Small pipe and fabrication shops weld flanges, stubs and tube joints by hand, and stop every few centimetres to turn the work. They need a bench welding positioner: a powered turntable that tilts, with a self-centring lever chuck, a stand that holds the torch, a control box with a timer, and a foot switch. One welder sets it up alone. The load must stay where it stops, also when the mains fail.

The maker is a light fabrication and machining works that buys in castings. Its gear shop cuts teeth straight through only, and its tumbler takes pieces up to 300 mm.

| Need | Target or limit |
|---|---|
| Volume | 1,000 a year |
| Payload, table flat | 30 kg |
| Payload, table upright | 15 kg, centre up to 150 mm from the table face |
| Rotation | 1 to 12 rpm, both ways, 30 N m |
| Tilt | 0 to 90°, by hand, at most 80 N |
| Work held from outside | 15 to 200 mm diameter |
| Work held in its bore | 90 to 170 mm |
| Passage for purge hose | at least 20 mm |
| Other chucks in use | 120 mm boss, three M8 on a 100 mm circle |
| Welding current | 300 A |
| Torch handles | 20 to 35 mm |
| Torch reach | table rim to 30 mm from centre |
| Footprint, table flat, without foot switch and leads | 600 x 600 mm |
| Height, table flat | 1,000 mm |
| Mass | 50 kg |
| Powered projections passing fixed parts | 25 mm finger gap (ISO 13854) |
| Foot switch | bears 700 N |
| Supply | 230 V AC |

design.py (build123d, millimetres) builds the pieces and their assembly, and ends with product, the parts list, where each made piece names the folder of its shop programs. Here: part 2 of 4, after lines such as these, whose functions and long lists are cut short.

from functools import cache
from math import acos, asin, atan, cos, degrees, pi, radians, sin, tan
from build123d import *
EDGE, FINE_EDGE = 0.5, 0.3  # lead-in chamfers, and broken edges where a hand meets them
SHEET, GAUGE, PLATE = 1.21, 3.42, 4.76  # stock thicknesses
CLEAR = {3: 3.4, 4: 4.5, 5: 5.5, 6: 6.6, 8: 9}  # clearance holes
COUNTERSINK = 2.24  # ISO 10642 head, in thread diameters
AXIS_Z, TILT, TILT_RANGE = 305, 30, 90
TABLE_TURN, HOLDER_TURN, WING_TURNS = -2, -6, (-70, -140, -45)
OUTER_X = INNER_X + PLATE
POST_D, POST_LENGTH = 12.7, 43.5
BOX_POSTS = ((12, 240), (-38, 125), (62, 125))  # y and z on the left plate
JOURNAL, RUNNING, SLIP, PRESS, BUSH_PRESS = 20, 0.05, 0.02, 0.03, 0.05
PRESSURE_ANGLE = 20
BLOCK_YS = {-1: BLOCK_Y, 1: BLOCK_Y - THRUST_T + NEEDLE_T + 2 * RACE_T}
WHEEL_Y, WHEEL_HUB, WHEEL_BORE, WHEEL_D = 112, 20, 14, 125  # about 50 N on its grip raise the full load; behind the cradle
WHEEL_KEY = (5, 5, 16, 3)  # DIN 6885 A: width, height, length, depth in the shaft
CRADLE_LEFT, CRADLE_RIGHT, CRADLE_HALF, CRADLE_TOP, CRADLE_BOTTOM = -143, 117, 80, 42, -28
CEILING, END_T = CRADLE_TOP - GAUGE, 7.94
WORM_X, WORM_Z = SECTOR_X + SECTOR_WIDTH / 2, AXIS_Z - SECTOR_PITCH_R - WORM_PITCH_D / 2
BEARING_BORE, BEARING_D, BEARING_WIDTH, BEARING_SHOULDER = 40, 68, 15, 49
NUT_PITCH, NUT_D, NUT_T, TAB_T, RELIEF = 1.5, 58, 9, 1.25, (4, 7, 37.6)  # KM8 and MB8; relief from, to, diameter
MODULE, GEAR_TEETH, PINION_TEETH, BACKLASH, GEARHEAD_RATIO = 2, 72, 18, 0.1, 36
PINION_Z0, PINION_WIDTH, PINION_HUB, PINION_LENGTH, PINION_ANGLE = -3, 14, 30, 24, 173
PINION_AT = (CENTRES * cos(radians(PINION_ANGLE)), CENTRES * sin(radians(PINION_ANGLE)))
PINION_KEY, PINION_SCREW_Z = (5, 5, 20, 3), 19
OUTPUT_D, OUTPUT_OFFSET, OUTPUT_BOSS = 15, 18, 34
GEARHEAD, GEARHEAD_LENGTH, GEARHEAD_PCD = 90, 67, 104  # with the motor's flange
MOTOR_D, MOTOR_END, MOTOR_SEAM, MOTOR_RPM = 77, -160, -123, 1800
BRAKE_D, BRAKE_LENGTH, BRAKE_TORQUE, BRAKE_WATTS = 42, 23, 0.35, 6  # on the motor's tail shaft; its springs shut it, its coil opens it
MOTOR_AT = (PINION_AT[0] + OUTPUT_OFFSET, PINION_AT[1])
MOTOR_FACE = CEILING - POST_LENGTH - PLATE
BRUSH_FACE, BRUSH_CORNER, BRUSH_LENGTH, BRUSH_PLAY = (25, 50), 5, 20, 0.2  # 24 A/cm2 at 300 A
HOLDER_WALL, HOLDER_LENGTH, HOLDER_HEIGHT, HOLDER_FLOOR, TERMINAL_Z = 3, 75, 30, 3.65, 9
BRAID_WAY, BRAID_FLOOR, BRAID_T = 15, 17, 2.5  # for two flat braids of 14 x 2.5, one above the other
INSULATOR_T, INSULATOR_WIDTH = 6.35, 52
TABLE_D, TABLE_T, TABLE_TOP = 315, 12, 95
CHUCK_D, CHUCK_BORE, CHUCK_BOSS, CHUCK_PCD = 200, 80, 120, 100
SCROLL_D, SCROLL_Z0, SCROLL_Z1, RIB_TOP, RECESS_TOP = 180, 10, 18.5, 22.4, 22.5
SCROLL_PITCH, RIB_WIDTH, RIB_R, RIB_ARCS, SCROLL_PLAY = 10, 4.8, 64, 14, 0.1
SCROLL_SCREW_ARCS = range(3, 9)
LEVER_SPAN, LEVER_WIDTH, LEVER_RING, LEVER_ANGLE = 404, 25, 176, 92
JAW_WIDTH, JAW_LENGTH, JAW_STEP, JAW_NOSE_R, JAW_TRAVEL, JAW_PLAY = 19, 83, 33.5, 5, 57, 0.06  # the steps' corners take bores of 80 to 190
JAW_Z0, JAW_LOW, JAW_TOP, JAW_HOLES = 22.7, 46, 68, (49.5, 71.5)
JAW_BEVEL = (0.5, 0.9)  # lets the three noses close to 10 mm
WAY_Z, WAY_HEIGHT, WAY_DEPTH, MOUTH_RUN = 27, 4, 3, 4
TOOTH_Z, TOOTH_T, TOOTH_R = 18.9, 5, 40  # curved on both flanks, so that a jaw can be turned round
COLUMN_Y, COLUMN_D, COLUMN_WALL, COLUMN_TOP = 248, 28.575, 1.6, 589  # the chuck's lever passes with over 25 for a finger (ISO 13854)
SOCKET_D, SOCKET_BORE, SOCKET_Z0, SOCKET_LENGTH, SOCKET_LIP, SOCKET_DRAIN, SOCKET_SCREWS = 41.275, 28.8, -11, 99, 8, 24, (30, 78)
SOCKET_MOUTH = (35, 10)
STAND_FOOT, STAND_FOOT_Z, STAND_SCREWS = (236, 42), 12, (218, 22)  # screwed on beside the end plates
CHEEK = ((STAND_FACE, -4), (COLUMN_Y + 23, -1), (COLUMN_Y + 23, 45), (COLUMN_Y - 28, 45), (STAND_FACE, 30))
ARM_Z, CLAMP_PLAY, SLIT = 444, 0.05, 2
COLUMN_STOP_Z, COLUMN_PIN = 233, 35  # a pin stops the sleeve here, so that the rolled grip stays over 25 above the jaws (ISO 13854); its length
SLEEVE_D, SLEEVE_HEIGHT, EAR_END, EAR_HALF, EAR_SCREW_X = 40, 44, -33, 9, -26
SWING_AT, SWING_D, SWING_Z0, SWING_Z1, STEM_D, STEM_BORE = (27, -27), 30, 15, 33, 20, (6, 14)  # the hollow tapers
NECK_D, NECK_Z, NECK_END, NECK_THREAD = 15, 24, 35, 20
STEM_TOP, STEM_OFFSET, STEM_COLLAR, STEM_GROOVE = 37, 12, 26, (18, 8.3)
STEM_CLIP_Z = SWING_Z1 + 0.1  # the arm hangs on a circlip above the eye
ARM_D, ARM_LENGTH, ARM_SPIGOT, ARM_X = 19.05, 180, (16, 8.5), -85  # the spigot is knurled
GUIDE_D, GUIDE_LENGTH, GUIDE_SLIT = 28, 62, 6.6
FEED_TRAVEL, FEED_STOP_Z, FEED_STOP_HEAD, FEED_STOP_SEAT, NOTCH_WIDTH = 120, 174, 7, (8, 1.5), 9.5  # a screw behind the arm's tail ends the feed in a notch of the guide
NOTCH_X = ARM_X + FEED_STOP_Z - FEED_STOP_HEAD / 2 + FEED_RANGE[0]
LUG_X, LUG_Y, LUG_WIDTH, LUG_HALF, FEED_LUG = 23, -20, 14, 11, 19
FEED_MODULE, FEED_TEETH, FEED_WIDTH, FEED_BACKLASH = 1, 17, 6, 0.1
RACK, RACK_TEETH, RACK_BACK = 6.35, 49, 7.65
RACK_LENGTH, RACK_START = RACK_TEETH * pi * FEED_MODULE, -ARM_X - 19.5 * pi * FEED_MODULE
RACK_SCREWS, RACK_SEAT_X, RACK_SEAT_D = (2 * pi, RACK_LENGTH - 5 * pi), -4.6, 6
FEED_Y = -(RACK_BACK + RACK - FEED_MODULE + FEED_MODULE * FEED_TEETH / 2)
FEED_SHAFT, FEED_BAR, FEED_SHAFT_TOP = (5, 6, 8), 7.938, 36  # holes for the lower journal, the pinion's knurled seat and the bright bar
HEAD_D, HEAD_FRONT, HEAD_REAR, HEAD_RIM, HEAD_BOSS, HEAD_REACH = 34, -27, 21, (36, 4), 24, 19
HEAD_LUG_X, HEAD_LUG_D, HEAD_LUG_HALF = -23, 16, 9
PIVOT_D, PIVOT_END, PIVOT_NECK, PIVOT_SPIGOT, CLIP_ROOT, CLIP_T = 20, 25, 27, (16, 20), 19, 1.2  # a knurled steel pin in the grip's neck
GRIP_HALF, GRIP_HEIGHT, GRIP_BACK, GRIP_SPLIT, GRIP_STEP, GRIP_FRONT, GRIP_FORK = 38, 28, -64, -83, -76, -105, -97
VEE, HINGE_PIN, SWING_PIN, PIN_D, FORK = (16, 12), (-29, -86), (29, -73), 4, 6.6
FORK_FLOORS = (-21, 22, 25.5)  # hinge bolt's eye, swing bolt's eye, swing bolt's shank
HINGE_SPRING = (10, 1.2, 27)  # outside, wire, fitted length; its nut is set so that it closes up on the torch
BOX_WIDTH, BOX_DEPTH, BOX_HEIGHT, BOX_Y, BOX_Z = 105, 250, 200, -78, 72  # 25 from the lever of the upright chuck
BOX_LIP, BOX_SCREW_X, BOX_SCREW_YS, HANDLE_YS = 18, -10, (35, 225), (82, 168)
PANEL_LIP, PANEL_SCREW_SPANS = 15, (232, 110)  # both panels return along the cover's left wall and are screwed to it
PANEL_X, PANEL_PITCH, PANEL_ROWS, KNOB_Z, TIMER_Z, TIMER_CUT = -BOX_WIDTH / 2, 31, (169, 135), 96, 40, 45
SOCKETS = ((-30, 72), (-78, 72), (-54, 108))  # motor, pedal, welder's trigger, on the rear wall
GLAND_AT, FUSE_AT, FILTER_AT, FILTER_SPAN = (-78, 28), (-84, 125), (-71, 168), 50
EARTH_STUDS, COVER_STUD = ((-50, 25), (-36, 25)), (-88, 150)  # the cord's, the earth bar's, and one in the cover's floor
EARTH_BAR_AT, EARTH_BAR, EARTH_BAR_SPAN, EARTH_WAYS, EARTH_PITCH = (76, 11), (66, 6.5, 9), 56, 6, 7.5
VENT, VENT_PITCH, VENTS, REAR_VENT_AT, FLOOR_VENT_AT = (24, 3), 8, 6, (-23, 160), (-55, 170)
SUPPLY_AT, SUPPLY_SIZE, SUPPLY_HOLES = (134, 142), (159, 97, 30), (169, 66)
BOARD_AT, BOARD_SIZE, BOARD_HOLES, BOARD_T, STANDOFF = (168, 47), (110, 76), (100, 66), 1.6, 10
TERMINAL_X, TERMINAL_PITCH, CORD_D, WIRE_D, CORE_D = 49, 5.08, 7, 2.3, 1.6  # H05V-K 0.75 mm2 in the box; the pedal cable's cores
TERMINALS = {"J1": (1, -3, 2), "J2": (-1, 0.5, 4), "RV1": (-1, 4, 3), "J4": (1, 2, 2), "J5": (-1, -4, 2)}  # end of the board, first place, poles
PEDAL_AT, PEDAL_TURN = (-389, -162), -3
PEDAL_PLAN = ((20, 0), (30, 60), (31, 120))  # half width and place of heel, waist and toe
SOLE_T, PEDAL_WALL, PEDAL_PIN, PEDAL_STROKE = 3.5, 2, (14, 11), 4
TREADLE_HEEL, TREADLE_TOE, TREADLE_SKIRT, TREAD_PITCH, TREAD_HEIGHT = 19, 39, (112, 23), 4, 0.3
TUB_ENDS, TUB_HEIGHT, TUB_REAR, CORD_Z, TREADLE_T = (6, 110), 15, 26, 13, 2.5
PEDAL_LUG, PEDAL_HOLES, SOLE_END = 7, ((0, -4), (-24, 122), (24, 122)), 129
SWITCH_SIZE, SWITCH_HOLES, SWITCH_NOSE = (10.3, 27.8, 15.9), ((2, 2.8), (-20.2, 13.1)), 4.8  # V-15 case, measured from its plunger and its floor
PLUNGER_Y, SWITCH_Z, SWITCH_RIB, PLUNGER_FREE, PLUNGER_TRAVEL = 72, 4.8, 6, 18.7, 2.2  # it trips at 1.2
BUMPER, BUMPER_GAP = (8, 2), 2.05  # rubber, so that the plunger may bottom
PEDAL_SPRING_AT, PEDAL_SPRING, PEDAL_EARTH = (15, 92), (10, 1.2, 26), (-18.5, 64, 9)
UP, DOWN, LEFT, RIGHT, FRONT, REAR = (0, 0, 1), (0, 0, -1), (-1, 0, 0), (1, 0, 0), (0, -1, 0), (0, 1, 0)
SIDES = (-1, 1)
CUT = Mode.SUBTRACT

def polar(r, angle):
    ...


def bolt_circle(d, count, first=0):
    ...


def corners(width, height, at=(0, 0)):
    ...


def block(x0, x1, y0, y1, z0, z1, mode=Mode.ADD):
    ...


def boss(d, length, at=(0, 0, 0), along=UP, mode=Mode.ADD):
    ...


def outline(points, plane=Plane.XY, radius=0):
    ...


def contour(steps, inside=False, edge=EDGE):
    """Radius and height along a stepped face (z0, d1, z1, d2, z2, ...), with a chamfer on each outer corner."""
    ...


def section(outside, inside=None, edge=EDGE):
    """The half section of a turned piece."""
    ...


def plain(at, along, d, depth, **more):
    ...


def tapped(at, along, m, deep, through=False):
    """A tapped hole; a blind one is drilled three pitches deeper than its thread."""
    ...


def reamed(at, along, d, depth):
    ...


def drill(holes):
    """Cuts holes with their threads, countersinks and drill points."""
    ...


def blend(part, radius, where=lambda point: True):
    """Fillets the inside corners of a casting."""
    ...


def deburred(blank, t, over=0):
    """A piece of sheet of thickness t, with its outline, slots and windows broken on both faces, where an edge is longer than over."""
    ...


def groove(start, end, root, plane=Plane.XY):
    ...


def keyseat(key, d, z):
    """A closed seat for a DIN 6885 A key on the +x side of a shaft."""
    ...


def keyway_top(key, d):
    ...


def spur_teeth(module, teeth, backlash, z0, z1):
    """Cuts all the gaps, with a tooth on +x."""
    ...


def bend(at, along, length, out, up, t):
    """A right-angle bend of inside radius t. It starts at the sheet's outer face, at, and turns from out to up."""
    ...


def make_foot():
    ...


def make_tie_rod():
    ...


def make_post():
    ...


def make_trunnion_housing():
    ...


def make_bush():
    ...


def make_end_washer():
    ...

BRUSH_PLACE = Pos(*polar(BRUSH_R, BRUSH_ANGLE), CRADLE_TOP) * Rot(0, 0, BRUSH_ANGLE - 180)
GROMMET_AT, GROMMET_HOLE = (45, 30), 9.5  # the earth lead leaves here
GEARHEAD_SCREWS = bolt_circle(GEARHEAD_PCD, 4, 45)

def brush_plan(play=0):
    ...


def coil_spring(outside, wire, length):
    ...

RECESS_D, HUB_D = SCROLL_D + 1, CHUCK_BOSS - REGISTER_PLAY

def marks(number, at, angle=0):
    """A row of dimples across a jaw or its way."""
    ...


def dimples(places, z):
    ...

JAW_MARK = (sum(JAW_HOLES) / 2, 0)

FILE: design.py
def spiral(k, angle, off=0):
    """A point on the scroll's rib, or off outside it. The spiral is made of six arcs a turn; angle runs from -30 to 30 on arc k."""
    step = SCROLL_PITCH / 6
    (x, y), (u, v) = polar(step, 60 * k + 90), polar(RIB_R + k * step + off, 60 * k + angle)
    return x + u, y + v


def rib_outline():
    half, last = RIB_WIDTH / 2, RIB_ARCS - 1
    with BuildSketch() as rib:
        with BuildLine():
            for k in range(RIB_ARCS):
                for s in SIDES:
                    ThreePointArc(*[spiral(k, a, s * half) for a in (-30, 0, 30)])
            for k, s in ((0, -1), (last, 1)):
                tip = Vector(spiral(k, 30 * s)) + Vector(polar(half, 60 * k + 120 * s))
                ThreePointArc(spiral(k, 30 * s, -half), tip, spiral(k, 30 * s, half))
        make_face()
    return rib.sketch


SCROLL_BORE = HUB_D + SCROLL_PLAY
SCROLL_SCREWS = [spiral(k, 0, SCROLL_PITCH / 2) for k in SCROLL_SCREW_ARCS]
SCROLL_HOLES = [tapped((*p, SCROLL_Z0), UP, 4, SCROLL_Z1 - SCROLL_Z0, True) for p in SCROLL_SCREWS]
HANDLE_HOLES = [plain((*p, 0), UP, CLEAR[4], PLATE + 1, countersink=4 * COUNTERSINK) for p in SCROLL_SCREWS]


def make_scroll():
    with BuildPart() as scroll:
        with BuildSketch(Plane.XY.offset(SCROLL_Z0)):
            Circle(SCROLL_D / 2)
            Circle(SCROLL_BORE / 2, mode=CUT)
        extrude(amount=SCROLL_Z1 - SCROLL_Z0)
        extrude(rib_outline().moved(Pos(0, 0, SCROLL_Z1)), amount=RIB_TOP - SCROLL_Z1, dir=UP)
        drill(SCROLL_HOLES)
    return scroll.part


def handle_plate_blank():
    with BuildPart() as plate:
        with BuildSketch() as plan:
            Circle(LEVER_RING / 2)
            RectangleRounded(LEVER_SPAN, LEVER_WIDTH, 3, rotation=LEVER_ANGLE)
            fillet([v for v in plan.vertices() if abs(Vector(v).length - LEVER_RING / 2) < 0.01 and abs(v.Y) > LEVER_WIDTH], 6)
            Circle(CHUCK_BOSS / 2 + 0.3, mode=CUT)
        extrude(amount=PLATE)
        drill(HANDLE_HOLES)
    return plate.part


def make_handle_plate():
    return deburred(handle_plate_blank(), PLATE)


def jaw_teeth(number):
    """Where a jaw's teeth lie behind its nose; each jaw's are a third of a pitch further out than the last one's."""
    first = (RIB_R + SCROLL_PITCH * (1 / 2 + (number - 1) / 3) - JAW_NOSE_R - TOOTH_T) % SCROLL_PITCH + TOOTH_T
    return [x for k in range(9) if (x := first + k * SCROLL_PITCH) < JAW_LENGTH - TOOTH_T / 2]


def jaw_plan(length):
    half, (back, side) = JAW_WIDTH / 2, JAW_BEVEL
    return [(0, side - half), (back, -half), (length, -half), (length, half), (back, half), (0, half - side)]


def jaw_holes():
    return [tapped((x, 0, JAW_LOW), DOWN, 6, 9) for x in JAW_HOLES]


def jaw(number):
    with BuildPart() as part:
        extrude(outline(jaw_plan(JAW_LENGTH), Plane.XY.offset(JAW_Z0)), amount=JAW_TOP - JAW_Z0, dir=UP)
        block(JAW_STEP, JAW_LENGTH, -JAW_WIDTH, JAW_WIDTH, JAW_LOW, JAW_TOP, CUT)
        for s in SIDES:
            block(0, JAW_LENGTH, s * (JAW_WIDTH / 2 - WAY_DEPTH), s * JAW_WIDTH, WAY_Z, WAY_Z + WAY_HEIGHT, CUT)
        with BuildSketch(Plane.XY.offset(TOOTH_Z), mode=Mode.PRIVATE) as tooth:
            Rectangle(TOOTH_T, JAW_WIDTH)
            for s in SIDES:
                with Locations((s * (TOOTH_R - TOOTH_T / 2), 0)):
                    Circle(TOOTH_R, mode=Mode.INTERSECT)
        with Locations([(x, 0) for x in jaw_teeth(number)]):
            add(Solid.extrude(tooth.sketch.face(), (0, 0, JAW_Z0 - TOOTH_Z)))
        drill(jaw_holes())
        dimples(marks(number, JAW_MARK), JAW_LOW)
    return part.part


def make_first_jaw():
    return jaw(1)


def make_second_jaw():
    return jaw(2)


def make_third_jaw():
    return jaw(3)


# ---------------------------------------------------------------- torch stand

SOCKET = (0, SOCKET_D, SOCKET_LENGTH), (SOCKET_LIP, SOCKET_BORE, SOCKET_LENGTH - SOCKET_MOUTH[1], SOCKET_MOUTH[0], SOCKET_LENGTH)
SOCKET_HOLES = [tapped((0, SOCKET_D / 2, z), FRONT, 6, 7, True) for z in SOCKET_SCREWS]
COLUMN_LENGTH = COLUMN_TOP - SOCKET_Z0 - SOCKET_LIP
COLUMN_HOLES = [reamed((COLUMN_D / 2, 0, COLUMN_STOP_Z - PIN_D / 2 - SOCKET_Z0 - SOCKET_LIP), LEFT, PIN_D, COLUMN_D)]


def make_stand_foot():
    with BuildPart() as foot:
        with BuildSketch():
            RectangleRounded(*STAND_FOOT, 5)
            with Locations(corners(*STAND_SCREWS)):
                Circle(CLEAR[6] / 2, mode=CUT)
        extrude(amount=END_T)
    return foot.part


def make_cheek():
    with BuildPart() as cheek:
        with BuildSketch() as plan:
            Polygon(*CHEEK, align=None)
            fillet(plan.vertices().filter_by_position(Axis.X, CHEEK[3][0], CHEEK[1][0]), 6)
        extrude(amount=PLATE)
    return cheek.part


def make_column_socket():
    with BuildPart() as socket:
        revolve(outline(contour(SOCKET[0]) + contour(SOCKET[1], True)[:1:-1] + [(SOCKET_BORE / 2, SOCKET_LIP), (0, SOCKET_LIP), (0, 0)], Plane.XZ), Axis.Z)
        boss(SOCKET_DRAIN, SOCKET_LIP, mode=CUT)
        drill(SOCKET_HOLES)
    return socket.part


def make_column():
    with BuildPart() as column:
        revolve(section((0, COLUMN_D, COLUMN_LENGTH), (0, COLUMN_D - 2 * COLUMN_WALL, COLUMN_LENGTH), FINE_EDGE), Axis.Z)
        drill(COLUMN_HOLES)
    return column.part


SLEEVE_BORE, SWING_BORE = 28.75, STEM_D + CLAMP_PLAY
NECK_FRONT = SWING_AT[1] + STEM_D / 2
COLUMN_CLAMP_HOLES = [
    plain((EAR_SCREW_X, -EAR_HALF, SLEEVE_HEIGHT / 2), REAR, CLEAR[6], 2 * EAR_HALF + 1),
    plain((SWING_AT[0], NECK_END, NECK_Z), FRONT, 8.5, NECK_END - NECK_FRONT - NECK_THREAD),
    tapped((SWING_AT[0], NECK_END, NECK_Z), FRONT, 8, NECK_END - NECK_FRONT + 1, True),
]


def column_clamp_casting():
    with BuildPart() as casting:
        with BuildSketch():
            Circle(SLEEVE_D / 2)
            with Locations((EAR_END, 0)):
                RectangleRounded(-EAR_END, 2 * EAR_HALF, 2, align=(Align.MIN, Align.CENTER))
        extrude(amount=SLEEVE_HEIGHT)
        with BuildSketch(Plane.XY.offset(SWING_Z0)):
            with Locations(SWING_AT):
                Circle(SWING_D / 2)
            SlotCenterPoint((SWING_AT[0] / 2, SWING_AT[1] / 2), SWING_AT, SWING_D - 8)
        extrude(amount=SWING_Z1 - SWING_Z0)
        blend(casting.part, 2)
        boss(NECK_D, NECK_END - SWING_AT[1], (*SWING_AT, NECK_Z), REAR)
        block(0, SWING_AT[0], SWING_AT[1], SLEEVE_D / 4, NECK_Z - 4, NECK_Z + 4)
    return casting.part


def make_column_clamp():
    with BuildPart() as clamp:
        add(column_clamp_casting())
        boss(SLEEVE_BORE, SLEEVE_HEIGHT, mode=CUT)
        boss(SWING_BORE, SLEEVE_HEIGHT, (*SWING_AT, 0), mode=CUT)
        block(EAR_END, 0, -SLIT / 2, SLIT / 2, 0, SLEEVE_HEIGHT, CUT)
        drill(COLUMN_CLAMP_HOLES)
    return clamp.part


GUIDE_BORE = ARM_D + CLAMP_PLAY
STEM_CLIP_GROOVE = (STEM_CLIP_Z, STEM_CLIP_Z + CLIP_T + 0.1, CLIP_ROOT)  # DIN 471
ARM_HOLDER_HOLES = [plain((s * LUG_X, LUG_Y, LUG_HALF), DOWN, CLEAR[5], 2 * LUG_HALF + 1) for s in SIDES]


def arm_holder_casting(stock=0):
    with BuildPart() as casting:
        boss(GUIDE_D, GUIDE_LENGTH, (-GUIDE_LENGTH / 2, 0, 0), RIGHT)
        with BuildSketch():
            for x, y, width in ((-LUG_X, LUG_Y, LUG_WIDTH), (0, FEED_Y, FEED_LUG), (LUG_X, LUG_Y, LUG_WIDTH)):
                SlotCenterPoint((x, y / 2), (x, y), width)
        extrude(amount=LUG_HALF, both=True)
        boss(STEM_COLLAR, SWING_Z0 + stock + 6, (0, STEM_OFFSET, -6))
        blend(casting.part, 0.8)
        boss(STEM_D + 2 * stock, STEM_TOP + stock, (0, STEM_OFFSET, 0))
        floor, mouth = (d / 2 for d in STEM_BORE)
        hollow = outline([(0, SWING_Z0), (floor, SWING_Z0), (mouth, STEM_TOP), (mouth, STEM_TOP + 1), (0, STEM_TOP + 1)], Plane.XZ.offset(-STEM_OFFSET))
        revolve(hollow, Axis((0, STEM_OFFSET, 0), UP), mode=CUT)
    return casting.part


def make_arm_holder():
    root, width = STEM_GROOVE
    with BuildPart() as holder:
        add(arm_holder_casting())
        chamfer(holder.faces().sort_by(Axis.Z)[-1].outer_wire().edges(), EDGE)
        groove(NECK_Z - width / 2, NECK_Z + width / 2, root, Plane((0, STEM_OFFSET, 0)))  # the knob's screw bears in it, and leaves the journal smooth
        groove(*STEM_CLIP_GROOVE, Plane((0, STEM_OFFSET, 0)))
        block(NOTCH_X, GUIDE_LENGTH, 0, GUIDE_D, -NOTCH_WIDTH / 2, NOTCH_WIDTH / 2, CUT)
        boss(GUIDE_BORE, GUIDE_LENGTH, (-GUIDE_LENGTH / 2, 0, 0), RIGHT, CUT)
        block(-GUIDE_LENGTH, GUIDE_LENGTH, FEED_Y - FEED_LUG, 0, -GUIDE_SLIT / 2, GUIDE_SLIT / 2, CUT)
        boss(FEED_SHAFT[2], LUG_HALF, (0, FEED_Y, 0), UP, CUT)
        boss(FEED_SHAFT[0], LUG_HALF, (0, FEED_Y, 0), DOWN, CUT)
        drill(ARM_HOLDER_HOLES)
    return holder.part


ARM = (-ARM_SPIGOT[1], ARM_SPIGOT[0] + PRESS, 0, ARM_D, ARM_LENGTH)
RACK_SLOT = RACK + 0.05
RACK_HOLES = [tapped((x, 0, 0), UP, 3, RACK, True) for x in RACK_SCREWS]
FEED_STOP_AT = (FEED_STOP_SEAT[1] - ARM_D / 2, 0, FEED_STOP_Z)
FEED_STOP_HOLE = tapped(FEED_STOP_AT, RIGHT, 4, 9.5)


def make_arm():
    with BuildPart() as arm:
        revolve(section(ARM), Axis.Z)
        with BuildSketch(Plane((RACK_BACK, 0, 0), x_dir=UP, z_dir=RIGHT)):
            SlotCenterPoint((ARM_LENGTH, 0), (RACK_START, 0), RACK_SLOT)
        extrude(amount=ARM_D, mode=CUT)
        for z in RACK_SCREWS:
            with Locations(Plane((-ARM_D / 2, 0, RACK_START + z), z_dir=LEFT)):
                CounterBoreHole(CLEAR[3] / 2, RACK_SEAT_D / 2, ARM_D / 2 + RACK_SEAT_X)
        boss(*FEED_STOP_SEAT, FEED_STOP_AT, LEFT, CUT)
        drill([FEED_STOP_HOLE])
    return arm.part


def make_rack():
    slope, pitch = tan(radians(PRESSURE_ANGLE)), pi * FEED_MODULE
    half = pitch / 4 + FEED_BACKLASH / 2
    top, root = half + FEED_MODULE * slope, half - 1.25 * FEED_MODULE * slope
    with BuildPart() as rack:
        block(0, RACK_LENGTH, -RACK / 2, RACK / 2, 0, RACK)
        with BuildSketch(Plane.XZ):
            with Locations([((k + 0.5) * pitch, RACK) for k in range(RACK_TEETH)]):
                Polygon((-top, 0), (-root, -2.25 * FEED_MODULE), (root, -2.25 * FEED_MODULE), (top, 0), align=None)
        extrude(amount=RACK, both=True, mode=CUT)
        drill(RACK_HOLES)
    return rack.part


FEED_PINION = (0, FEED_MODULE * (FEED_TEETH + 2), FEED_WIDTH), (0, FEED_SHAFT[1], FEED_WIDTH)
FEED_SPINDLE = (-LUG_HALF, FEED_SHAFT[0] - RUNNING, -FEED_WIDTH / 2, FEED_SHAFT[1] + PRESS, FEED_WIDTH / 2, FEED_BAR, FEED_SHAFT_TOP)


def make_feed_pinion():
    with BuildPart() as pinion:
        revolve(section(*FEED_PINION, FINE_EDGE), Axis.Z)
        spur_teeth(FEED_MODULE, FEED_TEETH, FEED_BACKLASH, 0, FEED_WIDTH)
    return pinion.part


def make_feed_shaft():
    with BuildPart() as shaft:
        revolve(section(FEED_SPINDLE, edge=FINE_EDGE), Axis.Z)
    return shaft.part


PIVOT_BORE = PIVOT_D + CLAMP_PLAY
HEAD_HOLES = [plain((HEAD_LUG_X, 0, HEAD_LUG_HALF), DOWN, CLEAR[5], 2 * HEAD_LUG_HALF + 1)]


def swivel_head_casting():
    with BuildPart() as casting:
        boss(HEAD_D, HEAD_REAR - HEAD_FRONT, (0, HEAD_FRONT, 0), REAR)
        fillet(casting.edges().filter_by(GeomType.CIRCLE).sort_by(Axis.Y)[-1], 2)
        boss(*HEAD_RIM, (0, HEAD_FRONT, 0), REAR)
        with BuildSketch():
            SlotCenterPoint((HEAD_LUG_X / 2, 0), (HEAD_LUG_X, 0), HEAD_LUG_D)
        extrude(amount=HEAD_LUG_HALF, both=True)
        boss(HEAD_BOSS, HEAD_REACH, along=RIGHT)
        blend(casting.part, 1.5, lambda point: point.X < 0 and point.Y > HEAD_FRONT + HEAD_RIM[1] + 1)
    return casting.part


def make_swivel_head():
    with BuildPart() as head:
        add(swivel_head_casting())
        boss(PIVOT_BORE, HEAD_REAR - HEAD_FRONT, (0, HEAD_FRONT, 0), REAR, CUT)
        boss(ARM_SPIGOT[0], HEAD_REACH, along=RIGHT, mode=CUT)
        block(HEAD_LUG_X - HEAD_LUG_D, 0, HEAD_FRONT, HEAD_REAR, -SLIT / 2, SLIT / 2, CUT)
        drill(HEAD_HOLES)
    return head.part


CLIP_Y = HEAD_REAR + 0.1
CLIP_GROOVE = (CLIP_Y, CLIP_Y + CLIP_T + 0.1, CLIP_ROOT)  # DIN 471
PIVOT = (HEAD_FRONT - PIVOT_SPIGOT[1], PIVOT_SPIGOT[0] + PRESS, HEAD_FRONT, PIVOT_D, PIVOT_END)
HEEL_R = GRIP_STEP - HINGE_PIN[1]
FIXED_GRIP_HOLES = [
    reamed((*SWING_PIN, GRIP_HEIGHT / 2), DOWN, PIN_D, GRIP_HEIGHT),
    plain((HINGE_PIN[0], GRIP_BACK, 0), FRONT, CLEAR[6], GRIP_BACK - GRIP_STEP + 1),
]
PIVOT_SEAT = plain((0, HEAD_FRONT, 0), FRONT, PIVOT_SPIGOT[0], PIVOT_SPIGOT[1] + 1, countersink=PIVOT_SPIGOT[0] + 2 * EDGE)
HINGED_GRIP_HOLES = [reamed((*HINGE_PIN, GRIP_HEIGHT / 2), DOWN, PIN_D, GRIP_HEIGHT)]


def make_pivot():
    with BuildPart() as pivot:
        revolve(section(PIVOT), Axis.Z)
        groove(*CLIP_GROOVE)
    return pivot.part


def fixed_grip_casting(stock=0):
    wide, deep = VEE
    plan = [(-GRIP_HALF, GRIP_BACK), (-GRIP_HALF, GRIP_STEP), (-wide - 7.5, GRIP_STEP), (-wide - 2, GRIP_SPLIT), (-wide, GRIP_SPLIT),
            (0, GRIP_SPLIT + deep), (wide, GRIP_SPLIT), (GRIP_HALF, GRIP_SPLIT), (GRIP_HALF, GRIP_BACK)]
    with BuildPart() as casting:
        extrude(outline(plan), amount=GRIP_HEIGHT / 2, both=True)
        fillet(casting.edges().filter_by(Axis.Z).group_by(Axis.Y)[-1], 2)
        boss(PIVOT_NECK, HEAD_FRONT - GRIP_BACK + stock, (0, GRIP_BACK, 0), REAR)
        blend(casting.part, 1, lambda point: point.Y < GRIP_BACK - 1)
    return casting.part


def make_fixed_grip():
    with BuildPart() as grip:
        add(fixed_grip_casting())
        block(FORK_FLOORS[1], GRIP_HALF, GRIP_SPLIT, GRIP_BACK, -FORK / 2, FORK / 2, CUT)
        drill([PIVOT_SEAT, *FIXED_GRIP_HOLES])
    return grip.part


def hinged_grip_casting():
    (wide, deep), x = VEE, HINGE_PIN[0]
    with BuildPart() as casting:
        with BuildSketch():
            with BuildLine():
                heel = CenterArc(HINGE_PIN, HEEL_R, 40, 140)  # round, so that it rolls on the other jaw
                Polyline(heel @ 1, (x - HEEL_R, GRIP_FRONT + 3), (-wide - 3, GRIP_FRONT + 3), (-wide, GRIP_FRONT), (wide - 3, GRIP_FRONT), (wide, GRIP_FORK), (GRIP_HALF, GRIP_FORK),
                         (GRIP_HALF, GRIP_SPLIT), (wide, GRIP_SPLIT), (0, GRIP_SPLIT - deep), (-wide, GRIP_SPLIT - 0.6), (-wide - 2.3, GRIP_SPLIT - 0.6), heel @ 0)
            make_face()
        extrude(amount=GRIP_HEIGHT / 2, both=True)
        fillet(casting.edges().filter_by(Axis.Z).group_by(Axis.Y)[0], 2)
        blend(casting.part, 1)
    return casting.part


def make_hinged_grip():
    with BuildPart() as grip:
        add(hinged_grip_casting())
        block(-2 * GRIP_HALF, FORK_FLOORS[0], GRIP_FRONT, GRIP_STEP, -FORK / 2, FORK / 2, CUT)
        block(FORK_FLOORS[2], GRIP_HALF, GRIP_FORK, GRIP_SPLIT, -FORK / 2, FORK / 2, CUT)
        drill(HINGED_GRIP_HOLES)
    return grip.part


def make_hinge_spring():
    return coil_spring(*HINGE_SPRING)


# ---------------------------------------------------------------- control box

LAMP_AT, BUTTON_AT, *TOGGLES = [(PANEL_X + k * PANEL_PITCH, z) for z in PANEL_ROWS for k in (-1, 0, 1)]  # toggles: power, auto or foot, welder's interlock, direction
EARTH_BAR_SCREWS = [(EARTH_BAR_AT[0] + s * EARTH_BAR_SPAN / 2, EARTH_BAR_AT[1]) for s in SIDES]
STANDOFFS = corners(*SUPPLY_HOLES, SUPPLY_AT) + corners(*BOARD_HOLES, BOARD_AT) + EARTH_BAR_SCREWS
FILTER_SCREWS = [(FILTER_AT[0] + s * FILTER_SPAN / 2, FILTER_AT[1]) for s in SIDES]
BOX_SCREWS = [(y, z, way) for y in BOX_SCREW_YS for z, way in ((0, DOWN), (BOX_HEIGHT, UP))]
PANEL_SCREWS = [(-BOX_WIDTH, *p) for p in corners(*PANEL_SCREW_SPANS, (BOX_DEPTH / 2, BOX_HEIGHT / 2))]

def box_chassis_blank():
    r, notch = 2 * SHEET, SHEET
    y0, y1, z0, z1 = r, BOX_DEPTH - r, SHEET + r, BOX_HEIGHT - SHEET - r
    left = SHEET - BOX_WIDTH
    with BuildPart() as chassis:
        with BuildSketch(Plane.YZ):
            with Locations((y0, z0)):
                Rectangle(y1 - y0, z1 - z0, align=Align.MIN)
            with Locations([(y, z) for y in (y0, y1) for z in (z0, z1)]):
                Rectangle(2 * notch, 2 * notch, mode=CUT)  # corner reliefs
            with Locations([(y - BOX_Y, z - BOX_Z) for y, z in BOX_POSTS]):
                Circle(CLEAR[6] / 2, mode=CUT)
            with Locations(STANDOFFS):
                Circle(4.2 / 2, mode=CUT)
        extrude(amount=-SHEET)
        for y, s in ((y0, -1), (y1, 1)):
            bend((0, y, z0 + notch), UP, z1 - z0 - 2 * notch, (0, s, 0), LEFT, SHEET)
            with BuildSketch(Plane.XZ.offset(-y - s * r)) as panel:
                with Locations((-r - notch, BOX_HEIGHT / 2)):
                    RectangleRounded(-left - 2 * r - notch, BOX_HEIGHT - 2 * SHEET - 0.6, 1.5, align=(Align.MAX, Align.CENTER))
                with Locations((-r, BOX_HEIGHT / 2)):
                    Rectangle(2 * notch, z1 - z0 - 2 * notch, align=(Align.MAX, Align.CENTER))
                front = [(12.2, [LAMP_AT, BUTTON_AT, *TOGGLES]), (10.2, [(PANEL_X, KNOB_Z)])]
                rear = [(16.2, [*SOCKETS, GLAND_AT]), (12.2, [FUSE_AT]), (CLEAR[4], EARTH_STUDS), (CLEAR[3], FILTER_SCREWS)]
                for d, places in front if s < 0 else rear:
                    with Locations(places):
                        Circle(d / 2, mode=CUT)
                if s < 0:
                    with Locations((PANEL_X, TIMER_Z)):
                        Rectangle(TIMER_CUT, TIMER_CUT, mode=CUT)  # DIN 48 x 48 instrument
                else:
                    with Locations(REAR_VENT_AT), GridLocations(0, VENT_PITCH, 1, VENTS):
                        SlotOverall(*VENT, mode=CUT)
            extrude(amount=s * SHEET)
            bend((left + r, y + s * r, z0), UP, z1 - z0, LEFT, (0, -s, 0), SHEET)
            block(left, left + SHEET, y, y + s * (r - PANEL_LIP), z0, z1)
        for z, s in ((z0, -1), (z1, 1)):
            bend((0, y0 + notch, z), REAR, y1 - y0 - 2 * notch, (0, 0, s), LEFT, SHEET)
            block(-BOX_LIP, -r, y0 + notch, y1 - notch, z + s * SHEET, z + s * r)
        for y, z, way in BOX_SCREWS:
            boss(2.3, 3 * SHEET, (BOX_SCREW_X, y, z), -Vector(way), CUT)
        for p in PANEL_SCREWS:
            boss(2.3, 3 * SHEET, p, RIGHT, CUT)
    return chassis.part


def box_cover_blank():
    r = 2 * SHEET
    with BuildPart() as cover:
        block(-BOX_WIDTH, SHEET - BOX_WIDTH, 0, BOX_DEPTH, r, BOX_HEIGHT - r)
        for z, s in ((r, -1), (BOX_HEIGHT - r, 1)):
            bend((-BOX_WIDTH, 0, z), REAR, BOX_DEPTH, (0, 0, s), RIGHT, SHEET)
            block(r - BOX_WIDTH, 0, 0, BOX_DEPTH, z + s * SHEET, z + s * r)
        for y, z, way in BOX_SCREWS:
            boss(CLEAR[3], SHEET, (BOX_SCREW_X, y, z), -Vector(way), CUT)
        for p in PANEL_SCREWS:
            boss(CLEAR[3], SHEET, p, RIGHT, CUT)
        for y in HANDLE_YS:
            boss(CLEAR[5], SHEET, (PANEL_X, y, BOX_HEIGHT), DOWN, CUT)
        with BuildSketch() as floor:
            with Locations(FLOOR_VENT_AT), GridLocations(0, VENT_PITCH, 1, VENTS):
                SlotOverall(*VENT)
            with Locations(COVER_STUD):
                Circle(CLEAR[4] / 2)
        extrude(floor.sketch, amount=SHEET, mode=CUT)
    return cover.part


def make_box_chassis():
    return deburred(box_chassis_blank(), SHEET, BOX_LIP)  # the lips' ends lie under the cover


def make_box_cover():
    return deburred(box_cover_blank(), SHEET)


def terminal_at(name, pole):
    end, first, _ = TERMINALS[name]
    return end * TERMINAL_X, (first + end * pole) * TERMINAL_PITCH


def make_drive_board():
    with BuildPart() as board:
        with BuildSketch():
            Rectangle(*BOARD_SIZE)
            with Locations(corners(*BOARD_HOLES)):
                Circle(3.2 / 2, mode=CUT)
        extrude(amount=BOARD_T)
    return board.part


# ---------------------------------------------------------------- foot switch

def pedal_plan(inset=0, ends=(0, PEDAL_PLAN[2][1]), corner=3):
    """The pedal seen from above: two bowed sides between a straight heel and toe."""
    side = Edge.make_three_point_arc(*PEDAL_PLAN)
    with BuildSketch() as plan:
        with Locations((0, ends[0])):
            Rectangle(100, ends[1] - ends[0], align=(Align.CENTER, Align.MIN))
        for s in SIDES:
            with Locations((s * side.arc_center.X, side.arc_center.Y)):
                Circle(side.radius - inset, mode=Mode.INTERSECT)
        fillet([v for v in plan.vertices() if min(abs(v.Y - y) for y in ends) < 0.01], corner)
    return plan.sketch


def treadle_top(y):
    return TREADLE_HEEL + (TREADLE_TOE - TREADLE_HEEL) * y / PEDAL_PLAN[2][1]


SWITCH_SIDE, SWITCH_SCREW = SWITCH_SIZE[0] / 2, (PLUNGER_Y + SWITCH_HOLES[1][0], SWITCH_Z + SWITCH_HOLES[1][1])
PLUNGER_TOP = SWITCH_Z + PLUNGER_FREE
BUMPER_Z = PLUNGER_TOP + BUMPER_GAP + BUMPER[1]
RIB_AT = (-SWITCH_SIDE - SWITCH_RIB / 2, SWITCH_SCREW[0], SWITCH_SCREW[1] + 3.3)
PEDAL_BASE_HOLES = [
    *[reamed((s * 21, *PEDAL_PIN), (-s, 0, 0), PIN_D, 6) for s in SIDES],
    tapped((-SWITCH_SIDE, *SWITCH_SCREW), LEFT, 3, SWITCH_RIB, True),
    tapped(PEDAL_EARTH, DOWN, 4, PEDAL_EARTH[2], True),
    plain((0, TUB_ENDS[1], CORD_Z), FRONT, GROMMET_HOLE, PEDAL_WALL + 1),
]
TREADLE_HOLES = [plain((s * 26, *PEDAL_PIN), (-s, 0, 0), PIN_D + 0.4, 8) for s in SIDES]


def pedal_base_casting():
    inset = PEDAL_WALL + 0.7
    with BuildPart() as base:
        extrude(pedal_plan(0, (0, SOLE_END), 6), amount=SOLE_T)
        boss(2 * PEDAL_LUG, SOLE_T, (*PEDAL_HOLES[0], 0))
        with BuildSketch(Plane.XY.offset(SOLE_T)):
            add(pedal_plan(inset, TUB_ENDS))
            add(pedal_plan(inset + PEDAL_WALL, (TUB_ENDS[0] + PEDAL_WALL, TUB_ENDS[1] - PEDAL_WALL), 1), mode=CUT)
        extrude(amount=TUB_HEIGHT - SOLE_T)
        block(-25, 25, TUB_ENDS[1] - PEDAL_WALL, TUB_ENDS[1], SOLE_T, TUB_REAR)
        block(-SWITCH_SIDE - SWITCH_RIB, -SWITCH_SIDE, SWITCH_SCREW[0] - 3.5, SWITCH_SCREW[0] + 10, SOLE_T, RIB_AT[2])  # the switch is screwed to this rib
        block(-SWITCH_SIDE, SWITCH_SIDE, PLUNGER_Y - 4, PLUNGER_Y + 4, SOLE_T, SWITCH_Z)  # and stands on this ledge
        boss(10, PEDAL_EARTH[2], (*PEDAL_EARTH[:2], 0))
        blend(base.part, 0.6, lambda point: abs(point.Z - SOLE_T) < 0.01)
        boss(PEDAL_SPRING[0] - 3, 2.5, (*PEDAL_SPRING_AT, SOLE_T))
        for p in PEDAL_HOLES:
            boss(5, SOLE_T, (*p, 0), mode=CUT)
    return base.part


def make_pedal_base():
    with BuildPart() as base:
        add(pedal_base_casting())
        drill(PEDAL_BASE_HOLES)
    return base.part


def treadle_casting():
    toe, (skirt, lip) = PEDAL_PLAN[2][1], TREADLE_SKIRT
    lift = SOLE_T + (skirt - PEDAL_PIN[0]) * tan(radians(PEDAL_STROKE))
    side = [(0, SOLE_T), (PEDAL_PIN[0], SOLE_T), (skirt, lift), (skirt + 2, lip), (toe, lip + 4), (toe, TREADLE_TOE), (0, TREADLE_HEEL)]
    room = [(0, 0), (toe, 0), (toe, TREADLE_TOE - TREADLE_T), (0, TREADLE_HEEL - TREADLE_T)]
    slope = Plane((0, 0, TREADLE_HEEL), x_dir=RIGHT, z_dir=(0, TREADLE_HEEL - TREADLE_TOE, toe))
    with BuildPart(mode=Mode.PRIVATE) as hollow:
        extrude(pedal_plan(PEDAL_WALL, (PEDAL_WALL, toe - PEDAL_WALL), 1), amount=TREADLE_TOE)
        extrude(outline(room, Plane.YZ), amount=50, both=True, mode=Mode.INTERSECT)
        boss(BUMPER[0] + 1, 10, (0, PLUNGER_Y, BUMPER_Z), mode=CUT)
        seat = SOLE_T + PEDAL_SPRING[2]
        boss(PEDAL_SPRING[0] + 1, 10, (*PEDAL_SPRING_AT, seat), mode=CUT)
        boss(PEDAL_SPRING[0] - 3.5, 4, (*PEDAL_SPRING_AT, seat), DOWN, CUT)
    with BuildPart() as treadle:
        extrude(pedal_plan(), amount=TREADLE_TOE + 1)
        split(bisect_by=slope, keep=Keep.BOTTOM)
        fillet(treadle.faces().sort_by(Axis.Z)[-1].edges(), 1.5)
        extrude(outline(side, Plane.YZ), amount=50, both=True, mode=Mode.INTERSECT)
        add(hollow.part, mode=CUT)
        for y in range(14, toe - 4, TREAD_PITCH):
            rib = outline([(y + u, treadle_top(y + u) + v) for u, v in ((-1.5, -0.1), (1.5, -0.1), (0, TREAD_HEIGHT))], Plane.YZ)
            extrude(rib, amount=min(17 + y / 6, 26), both=True)
    return treadle.part


def make_treadle():
    with BuildPart() as treadle:
        add(treadle_casting())
        drill(TREADLE_HOLES)
    return treadle.part


def make_pedal_spring():
    return coil_spring(*PEDAL_SPRING)


# ---------------------------------------------------------------- bought parts

def hexagon(across, z0, z1, mode=Mode.ADD):
    with BuildSketch(Plane.XY.offset(z0)) as flats:
        RegularPolygon(across / 2, 6, major_radius=False)
    extrude(flats.sketch, amount=z1 - z0, mode=mode)


def turned(outside, inside=None, edge=FINE_EDGE):
    with BuildPart() as part:
        revolve(section(outside, inside, edge), Axis.Z)
    return part.part


def ring(bore, outside, t):
    return coil_spring(outside, (outside - bore) / 2, t)


def screw(m, length, head, key, depth):
    """head: radius and height along the head, from the shank outward."""
    with BuildPart() as part:
        revolve(outline([(0, -length), (0.4 * m, -length), (m / 2, 0.1 * m - length), *head, (0, head[-1][1])], Plane.XZ), Axis.Z)
        hexagon(key, head[-1][1] - depth, head[-1][1], CUT)
    return part.part


def cap_screw(m, length):
    r = {3: 5.5, 4: 7, 5: 8.5, 6: 10, 8: 13}[m] / 2
    return screw(m, length, [(m / 2, 0), (r, 0), (r, 0.9 * m), (r - 0.1 * m, m)], 0.8 * m, 0.55 * m)


def button_screw(m, length):
    r = {4: 7.6, 5: 9.5, 6: 10.5}[m] / 2
    return screw(m, length, [(m / 2, 0), (r, 0), (r, 0.08 * m), (0.9 * r, 0.22 * m), (0.7 * r, 0.42 * m), (0.42 * m, 0.55 * m)], 0.62 * m, 0.35 * m)


def flanged_screw(m, length):
    return screw(m, length, [(m / 2, 0), (1.13 * m, 0), (1.13 * m, 0.2 * m), (0.83 * m, 0.2 * m), (0.65 * m, 0.42 * m), (0.42 * m, 0.55 * m)], 0.62 * m, 0.35 * m)


def sunk_screw(m, length):
    r = m * COUNTERSINK / 2
    return screw(m, length, [(m / 2, m / 2 - r), (r, 0)], 0.62 * m, 0.4 * m)


def set_screw(m, length):
    return screw(m, length, [(m / 2, 0)], m / 2, m / 2)


def pan_screw(m, length):
    r, height = {2.9: (2.75, 2.4), 3: (2.8, 2.4), 4: (4, 3.1)}[m]
    with BuildPart() as part:
        revolve(outline([(0, -length), (0.35 * m, -length), (m / 2, 0.15 * m - length), (m / 2, 0), (r, 0), (r, 0.45 * height), (0.6 * r, height), (0, height)], Plane.XZ), Axis.Z)
        for a, b in ((0.5 * m, 0.1 * m), (0.1 * m, 0.5 * m)):
            block(-a, a, -b, b, 0.4 * height, height, CUT)
    return part.part


def hex_bolt(m, length):
    across, height = {6: (10, 4), 8: (13, 5.3)}[m]
    with BuildPart() as part:
        hexagon(across, 0, height)
        boss(m, length, along=DOWN)
    return part.part


def nut(m, across, t):
    with BuildPart() as part:
        hexagon(across, 0, t)
        boss(m, t, mode=CUT)
    return part.part


def dome_nut(m, across):
    with BuildPart() as part:
        hexagon(across, 0, 0.8 * m)
        boss(0.95 * across, 2 * m - 0.475 * across)
        with Locations((0, 0, 2 * m - 0.475 * across)):
            Sphere(0.475 * across)
        boss(m, 1.2 * m, mode=CUT)
    return part.part


def wing_nut(m):
    with BuildPart() as part:
        Cone(m, 0.8 * m, 1.3 * m, align=(Align.CENTER, Align.CENTER, Align.MIN))
        for s in SIDES:
            wing = [(s * u * m, v * m) for u, v in ((0.7, 0.3), (2.3, 1.7), (2.5, 2.3), (1.7, 2.6), (0.7, 1.3))]
            extrude(outline(wing, Plane.XZ), amount=0.2 * m, both=True)
        boss(m, 3 * m, mode=CUT)
    return part.part


def feather_key(key):
    """Stands on x = 0 and runs along z."""
    with BuildPart() as part:
        with BuildSketch(Plane((0, 0, 0), x_dir=UP, z_dir=RIGHT)):
            SlotOverall(key[2], key[0])
        extrude(amount=key[1])
    return part.part


def open_ring(bore, outside, t, gap):
    with BuildPart() as part:
        add(ring(bore, outside, t))
        block(-gap / 2, gap / 2, 0, outside, 0, t, CUT)
    return part.part


def locknut():
    with BuildPart() as part:
        revolve(section((0, NUT_D, NUT_T - 2, NUT_D - 8, NUT_T), (0, BEARING_BORE, NUT_T)), Axis.Z)
        with PolarLocations(NUT_D / 2, 4):
            Box(5, 6, 2 * NUT_T, mode=CUT)
    return part.part


def tab_washer():
    """One outer tab is bent into a slot of the locknut below it."""
    with BuildPart() as part:
        add(ring(BEARING_BORE, NUT_D - 8, TAB_T))
        block(BEARING_BORE / 2 - 2.5, BEARING_BORE / 2 + 1, -2.9, 2.9, 0, TAB_T)
        with Locations((0, 0, TAB_T / 2)), PolarLocations(NUT_D / 2 - 2, 13):
            Box(6, 5, TAB_T)
        block(NUT_D / 2 - TAB_T, NUT_D / 2, -2.5, 2.5, -5, 0)
    return part.part


def brush():
    with BuildPart() as part:
        extrude(brush_plan(), amount=BRUSH_LENGTH)
    return part.part


def braid_lug():
    with BuildPart() as lug:
        boss(16, 2)
        block(0, BRAID_FLOOR + 9 - TERMINAL_Z, -7, 7, 0, 2)
        boss(8.4, 2, mode=CUT)
    return lug.part


def gearmotor():
    end, seam = MOTOR_END - MOTOR_FACE, MOTOR_SEAM - MOTOR_FACE
    with BuildPart() as case:
        with BuildSketch():
            RectangleRounded(GEARHEAD, GEARHEAD, 6)
            with Locations(GEARHEAD_SCREWS):
                Circle(CLEAR[6] / 2, mode=CUT)
        extrude(amount=-GEARHEAD_LENGTH)
        revolve(section((end, MOTOR_D, seam - 0.5, MOTOR_D - 2, seam + 0.5, MOTOR_D, -GEARHEAD_LENGTH + 1), edge=1), Axis.Z)
        for s in SIDES:  # brush caps
            boss(19, MOTOR_D / 2 + 1, (0, 0, (end + seam) / 2), (0, s, 0))
            boss(14, MOTOR_D / 2 + 4, (0, 0, (end + seam) / 2), (0, s, 0))
            block(-7, 7, s * (MOTOR_D / 2 + 2.5), s * MOTOR_D, (end + seam) / 2 - 1, (end + seam) / 2 + 1, CUT)
        boss(12, MOTOR_D / 2 + 6, (0, 0, MOTOR_LEAD_Z), RIGHT)
        boss(OUTPUT_BOSS - SLIP, 4, (-OUTPUT_OFFSET, 0, 0))
        boss(20.1, 20, (-OUTPUT_OFFSET, 0, -15), mode=CUT)
    return case.part


def motor_brake():
    """Comes fitted to the gearmotor's end shield; its two leads run inside the motor to the cable's outlet"""
    return turned((-BRAKE_LENGTH, BRAKE_D, 0), edge=1)


MOTOR_LEAD_Z, OUTPUT_KEY_Z = -75, 13


def gearmotor_shaft():
    """Its shoulder lies on z = 0."""
    with BuildPart() as shaft:
        revolve(section((MOTOR_FACE - 15 - PINION_Z0, 20, 0, OUTPUT_D - SLIP, PINION_LENGTH + 1)), Axis.Z)
        keyseat(PINION_KEY, OUTPUT_D, OUTPUT_KEY_Z)
    return shaft.part


def handwheel():
    rim = WHEEL_D / 2 - 7
    with BuildPart() as wheel:
        boss(30, WHEEL_HUB)
        with Locations((0, 0, 14)):
            Torus(rim, 7)
            with PolarLocations(rim / 2 + 5, 3):
                Box(rim - 10, 12, 6)
        revolve(outline([(0, 16), (5, 16), (5, 26), (8, 30), (9, 66), (6, 72), (0, 72)], Plane.XZ).moved(Pos(rim, 0)), Axis((rim, 0, 0), UP))
        boss(WHEEL_BORE, WHEEL_HUB, mode=CUT)
        block(0, keyway_top(WHEEL_KEY, WHEEL_BORE), -WHEEL_KEY[0] / 2, WHEEL_KEY[0] / 2, 0, WHEEL_HUB, CUT)
    return wheel.part


def flutes(d, count, z0, z1):
    with Locations((0, 0, (z0 + z1) / 2)), PolarLocations(d / 2 + 7.2, count):
        Cylinder(8, z1 - z0, mode=CUT)


KNOB_STUD = NECK_END + 3 - SWING_AT[1] - STEM_GROOVE[0] / 2


def swing_knob():
    with BuildPart() as knob:
        revolve(outline([(0, -KNOB_STUD), (3.4, -KNOB_STUD), (4, 0.6 - KNOB_STUD), (4, 0), (9, 0), (10, 15), (22, 15), (23, 8), (26, 8), (27, 9), (27, 21), (24, 24), (0, 24)], Plane.XZ), Axis.Z)
        flutes(54, 12, 8, 24)
    return knob.part


FEED_KNOB_Z, FEED_KNOB_SCREW = LUG_HALF + 0.2, 7


def feed_knob():
    with BuildPart() as knob:
        depth = FEED_SHAFT_TOP - FEED_KNOB_Z + 1
        revolve(outline([(4, 0), (9, 0), (10, 27), (18.5, 28), (19.5, 29), (19.5, 34), (17.5, 36), (0, 36), (0, depth), (4, depth)], Plane.XZ), Axis.Z)
        flutes(39, 10, 27, 36)
        boss(4, 12, (0, 0, FEED_KNOB_SCREW), FRONT, CUT)
    return knob.part


def swing_bolt(length):
    """Its eye lies on the origin, its shank points to +y."""
    with BuildPart() as bolt:
        Cylinder(5.5, 6.2)
        boss(6, length, along=REAR)
        Cylinder(PIN_D / 2 + 0.05, 8, mode=CUT)
    return bolt.part


def ring_terminal(bore):
    with BuildPart() as lug:
        boss(2 * bore, 0.8)
        block(0, 2 * bore + 2, -2, 2, 0, 0.8)
        boss(3.6, 6, (bore + 2, 0, 1.8), RIGHT)
        boss(bore + 0.3, 1, mode=CUT)
    return lug.part


def grommet(wall, bore):
    return turned((-wall - 1.5, GROMMET_HOLE + 1.5, -wall, GROMMET_HOLE, 0, GROMMET_HOLE + 3, 1.5), (-wall - 1.5, bore, 1.5))


def tabs(places, z, length=6):
    for x, y in places:
        block(x - 1.5, x + 1.5, y - 0.4, y + 0.4, z - length, z)


def toggle():
    with BuildPart() as switch:
        block(-9, 9, -14, 14, -SHEET - 18, -SHEET)
        tabs([(x, y) for x in (-5, 5) for y in (-9, 0, 9)], -SHEET - 18)
        boss(12, 7 + SHEET, (0, 0, -SHEET))
        with Locations(Pos(0, 0, 5) * Rot(10, 0, 0)):
            Cone(1.8, 2.8, 16, align=(Align.CENTER, Align.CENTER, Align.MIN))
            with Locations((0, 0, 16)):
                Sphere(2.9)
    return switch.part


def panel_part(bezel, height, thread, depth, pins, well=0):
    """A lamp, button, fuse holder or socket that a nut holds from behind."""
    with BuildPart() as part:
        revolve(section((-depth, thread, 0, bezel, height)), Axis.Z)
        tabs(pins, -depth)
        if well:
            boss(well, height, mode=CUT)
    return part.part


SOCKET_PINS = ((-3, 0), (3, 0), (0, -4), (-3, 4), (3, 4))  # the third is earth, the last two are the brake's


def round_socket(poles):
    with BuildPart() as socket:
        add(panel_part(19, 2, 16, 10, SOCKET_PINS[:poles]))
        boss(16, 8)
    return socket.part


def round_plug():
    return turned((0, 19, 10, 16, 28, 11, 34), (0, 16, 6, 0.5, 34))


def gland():
    with BuildPart() as part:
        hexagon(19, 0, 3.5)
        revolve(outline([(0, -8), (8, -8), (8, 0), (7.6, 3.5), (7.6, 5.5), (10.6, 5.5), (10.6, 19), (10, 20.1), (7.6, 25), (0, 25)], Plane.XZ), Axis.Z)
        boss(CORD_D + 2, 33, (0, 0, -8), mode=CUT)
    return part.part


def potentiometer():
    with BuildPart() as pot:
        revolve(section((-SHEET - 12, 24, -SHEET, 10, 5, 6, 16)), Axis.Z)
        tabs([(x, -8) for x in (-5, 0, 5)], -SHEET - 12)
    return pot.part


def speed_knob():
    with BuildPart() as knob:
        revolve(outline([(8.5, 1), (14, 1), (14, 2.5), (10.5, 5), (9.5, 19), (8, 19), (8, 18), (0, 18), (0, 16), (3, 16), (3, 6), (8.5, 6)], Plane.XZ), Axis.Z)
    return knob.part


TIMER_FACE, TIMER_DEPTH, TIMER_WINDOW, TIMER_PINS = (52, 56, 7), 85, (-19, 19, 5, 19), bolt_circle(20, 8, -67.5)


def timer():
    width, height, t = TIMER_FACE
    with BuildPart() as case:
        block(0.2 - TIMER_CUT / 2, TIMER_CUT / 2 - 0.2, 0.2 - TIMER_CUT / 2, TIMER_CUT / 2 - 0.2, -TIMER_DEPTH, 0)
        block(1.5 - width / 2, width / 2 - 1.5, 1.5 - height / 2, height / 2 - 1.5, 0, t)
        block(*TIMER_WINDOW, t - 1, t, CUT)
        for k in range(-2, 3):  # thumbwheels and their keys
            block(6.5 * k - 2, 6.5 * k + 2, -12, -7, t - 1, t, CUT)
            for y in (-16, -3):
                block(6.5 * k - 2, 6.5 * k + 2, y - 1, y + 1, t, t + 1.2)
        boss(30, 8, (0, 0, -TIMER_DEPTH), DOWN)
        tabs(TIMER_PINS, -TIMER_DEPTH - 8)
    return case.part


def timer_display():
    with BuildPart() as display:
        block(*TIMER_WINDOW, TIMER_FACE[2] - 1, TIMER_FACE[2])
    return display.part


def timer_cover():
    width, height, t = TIMER_FACE
    with BuildPart() as cover:
        with BuildSketch():
            RectangleRounded(width, height, 2)
        extrude(amount=t + 3)
        block(1.5 - width / 2, width / 2 - 1.5, 1.5 - height / 2, height / 2 - 1.5, 0, t, CUT)
        block(4 - width / 2, width / 2 - 4, 4 - height / 2, height / 2 - 4, t, t + 3, CUT)
    return cover.part


def timer_clip():
    with BuildPart() as clip:
        with BuildSketch(Plane.XY.offset(-SHEET)):
            RectangleRounded(TIMER_CUT + 7, TIMER_CUT + 7, 2)
            Rectangle(TIMER_CUT - 0.4, TIMER_CUT - 0.4, mode=CUT)
        extrude(amount=-12)
    return clip.part


def power_supply():
    length, width, height = SUPPLY_SIZE
    with BuildPart() as supply:
        block(-length / 2, length / 2, -width / 2, width / 2, 0, height)
        block(-length / 2, 14 - length / 2, -width / 2, width / 2, 14, height, CUT)  # terminal strip
        for k in range(-3, 4):
            block(1 - length / 2, 13 - length / 2, 9.5 * k - 5.4, 9.5 * k - 4.1, 14, 20)
        with BuildSketch():
            with Locations(corners(*SUPPLY_HOLES)):
                Rectangle(11, 12)
                Circle(CLEAR[3] / 2, mode=CUT)
        extrude(amount=1.2)
    return supply.part


def mains_filter():
    with BuildPart() as part:
        block(-17, 17, -15, 15, 0, 24)
        with BuildSketch():
            SlotCenterToCenter(FILTER_SPAN, 9)
            with Locations([(s * FILTER_SPAN / 2, 0) for s in SIDES]):
                Circle(CLEAR[3] / 2, mode=CUT)
        extrude(amount=1)
        tabs([*corners(20, 16), (0, -8)], 30)
    return part.part


EARTH_WAY_XS, EARTH_WAY_Z = [EARTH_PITCH * (k - (EARTH_WAYS - 1) / 2) for k in range(EARTH_WAYS)], 3.5


def earth_bar():
    length, width, height = EARTH_BAR
    with BuildPart() as bar:
        block(-length / 2, length / 2, -width / 2, width / 2, 0, height)
        for x in EARTH_WAY_XS:
            boss(4, width, (x, -width / 2, EARTH_WAY_Z), REAR, CUT)
            boss(6, 3, (x, 0, height))
            block(x - 3, x + 3, -0.5, 0.5, height + 1.5, height + 3, CUT)
        for s in SIDES:
            boss(CLEAR[3], height, (s * EARTH_BAR_SPAN / 2, 0, 0), mode=CUT)
    return bar.part


def mains_plug():
    with BuildPart() as plug:
        revolve(section((0, 10, 14, 24, 28, 36, 46), edge=2), Axis.Z)
        for s in SIDES:
            boss(4.8, 19, (s * 9.5, 0, 46))
    return plug.part


SWITCH_TABS = (3, 8, 13)  # common, normally open, normally closed


def microswitch():
    width, length, height = SWITCH_SIZE
    with BuildPart() as switch:
        block(-width / 2, width / 2, SWITCH_NOSE - length, SWITCH_NOSE, 0, height)
        for y, z in SWITCH_HOLES:
            boss(3.1, width, (-width / 2, y, z), RIGHT, CUT)
        for z in SWITCH_TABS:
            block(-2.4, 2.4, SWITCH_NOSE - length - 10, SWITCH_NOSE - length, z - 0.25, z + 0.25)
        boss(4.1, 8, (0, 0, height), DOWN, CUT)
    return switch.part


# ---------------------------------------------------------------- places

def seat(at, along=UP, x=None):
    """A place whose z points along."""
    return Plane(at, z_dir=along, x_dir=x or (RIGHT if abs(Vector(along).X) < 0.5 else REAR)).location


def spot(frame, *point):
    return list((frame * Pos(*point)).position)


def way(frame, direction):
    return list((frame * Pos(direction)).position - frame.position)


WORLD = Location()
CRADLE = Pos(0, 0, AXIS_Z) * Rot(TILT, 0, 0)
SPIN = CRADLE * Rot(0, 0, TABLE_TURN)
CHUCK = SPIN * Pos(0, 0, TABLE_TOP)
LEFT_END, RIGHT_END = CRADLE * seat((CRADLE_LEFT, 0, 0), LEFT, FRONT), CRADLE * seat((CRADLE_RIGHT, 0, 0), RIGHT)
WORM_AXIS = seat((WORM_X, 0, WORM_Z), REAR, DOWN)
BLOCKS = [seat((WORM_X, s * BLOCK_YS[s], WORM_Z), (0, s, 0)) for s in SIDES]
MOTOR = CRADLE * Pos(*MOTOR_AT, MOTOR_FACE)
OUTPUT = CRADLE * Pos(*PINION_AT, PINION_Z0) * Rot(0, 0, PINION_ANGLE + 180 / PINION_TEETH)
BRUSH = CRADLE * BRUSH_PLACE * Pos(0, 0, INSULATOR_T)
SOCKET_PLACE = CRADLE * Pos(0, COLUMN_Y, SOCKET_Z0)
HOLD = CRADLE * Pos(0, COLUMN_Y, ARM_Z) * Rot(0, 0, HOLDER_TURN)
SWING = HOLD * Pos(SWING_AT[0], SWING_AT[1] - STEM_OFFSET, 0)
ARM_AXIS = SWING * seat((ARM_X, 0, 0), RIGHT, FRONT)
RACK_PLACE = ARM_AXIS * seat((RACK_BACK, 0, RACK_START), RIGHT, UP)
FEED = SWING * Pos(0, FEED_Y, 0)
HEAD = SWING * Pos(ARM_X - HEAD_REACH, 0, 0)
BOX = Pos(-OUTER_X - POST_LENGTH, BOX_Y, BOX_Z)
PEDAL = Pos(*PEDAL_AT) * Rot(0, 0, PEDAL_TURN)
FILTER = BOX * seat((FILTER_AT[0], BOX_DEPTH - SHEET, FILTER_AT[1]), FRONT)
PLUG_AT = (-262, 255, 18)


def on_panel(at, out=0):
    return BOX * seat((at[0], -out, at[1]), FRONT)


def on_rear(at, out=0):
    return BOX * seat((at[0], BOX_DEPTH + out, at[1]), REAR)


def on_wall(at, height=0):
    return BOX * seat((-height, *at), LEFT)


def names(piece, *numbers):
    """Copies of a piece: 1 to n, or from the first number to the second."""
    return [f"{piece}-{k}" for k in range(numbers[0] if len(numbers) > 1 else 1, numbers[-1] + 1)]


def ones(*pieces):
    return [f"{piece}-1" for piece in pieces]


def put(copies, frame=WORLD, side=UP, travel=40, **more):
    return {"put": [copies] if isinstance(copies, str) else copies, "from": way(frame, side), "travel": travel, **more}


def group(name, first, *steps):
    return {"group": name, "steps": [{"put": first if isinstance(first, list) else [first]}, *steps]}


def made(material, finish, **more):
    return {"material": material, "finish": finish, **more}


def bought(name, finish=None, material=None, grams=None, **more):
    return {key: value for key, value in dict(bought=name, finish=finish, material=material, grams=grams, **more).items() if value}


def thread(male, d, pitch, start, end):
    ends = [(0, 0, p) if isinstance(p, (int, float)) else p for p in (start, end)]
    return [{"male": male, "d": d, "pitch": pitch, "from": ends[0], "to": ends[1]}]


def joint(name, kind, on, moves, frame, at, axis, **more):
    return {"name": name, "type": kind, "on": on, "moves": moves, "at": spot(frame, *at), "axis": way(frame, axis), **more}


def cable(d, finish, *stations):
    """stations: body, frame, point and heading."""
    return {"d": d, "finish": finish, "through": [[body, spot(frame, *at), way(frame, Vector(heading).normalized())] for body, frame, at, heading in stations]}


def wire(colour, start, end, *via):
    """A 500 V core in the control box. start and end: frame, point and the way out of the terminal; via: points in the box."""
    points = [Vector(spot(frame, *at)) for frame, at, *_ in (start, *[(BOX, p) for p in via], end)]
    headings = [way(start[0], start[2]), *[(c - b).normalized() + (b - a).normalized() for a, b, c in zip(points, points[1:], points[2:])], -Vector(way(end[0], end[2]))]
    return cable(WIRE_D, f"{colour} plastic", *[("frame", WORLD, p, heading) for p, heading in zip(points, headings)])


if __name__ == "__main__":
    foot, tie_rod, post, housing, bush, end_washer = make_foot(), make_tie_rod(), make_post(), make_trunnion_housing(), make_bush(), make_end_washer()
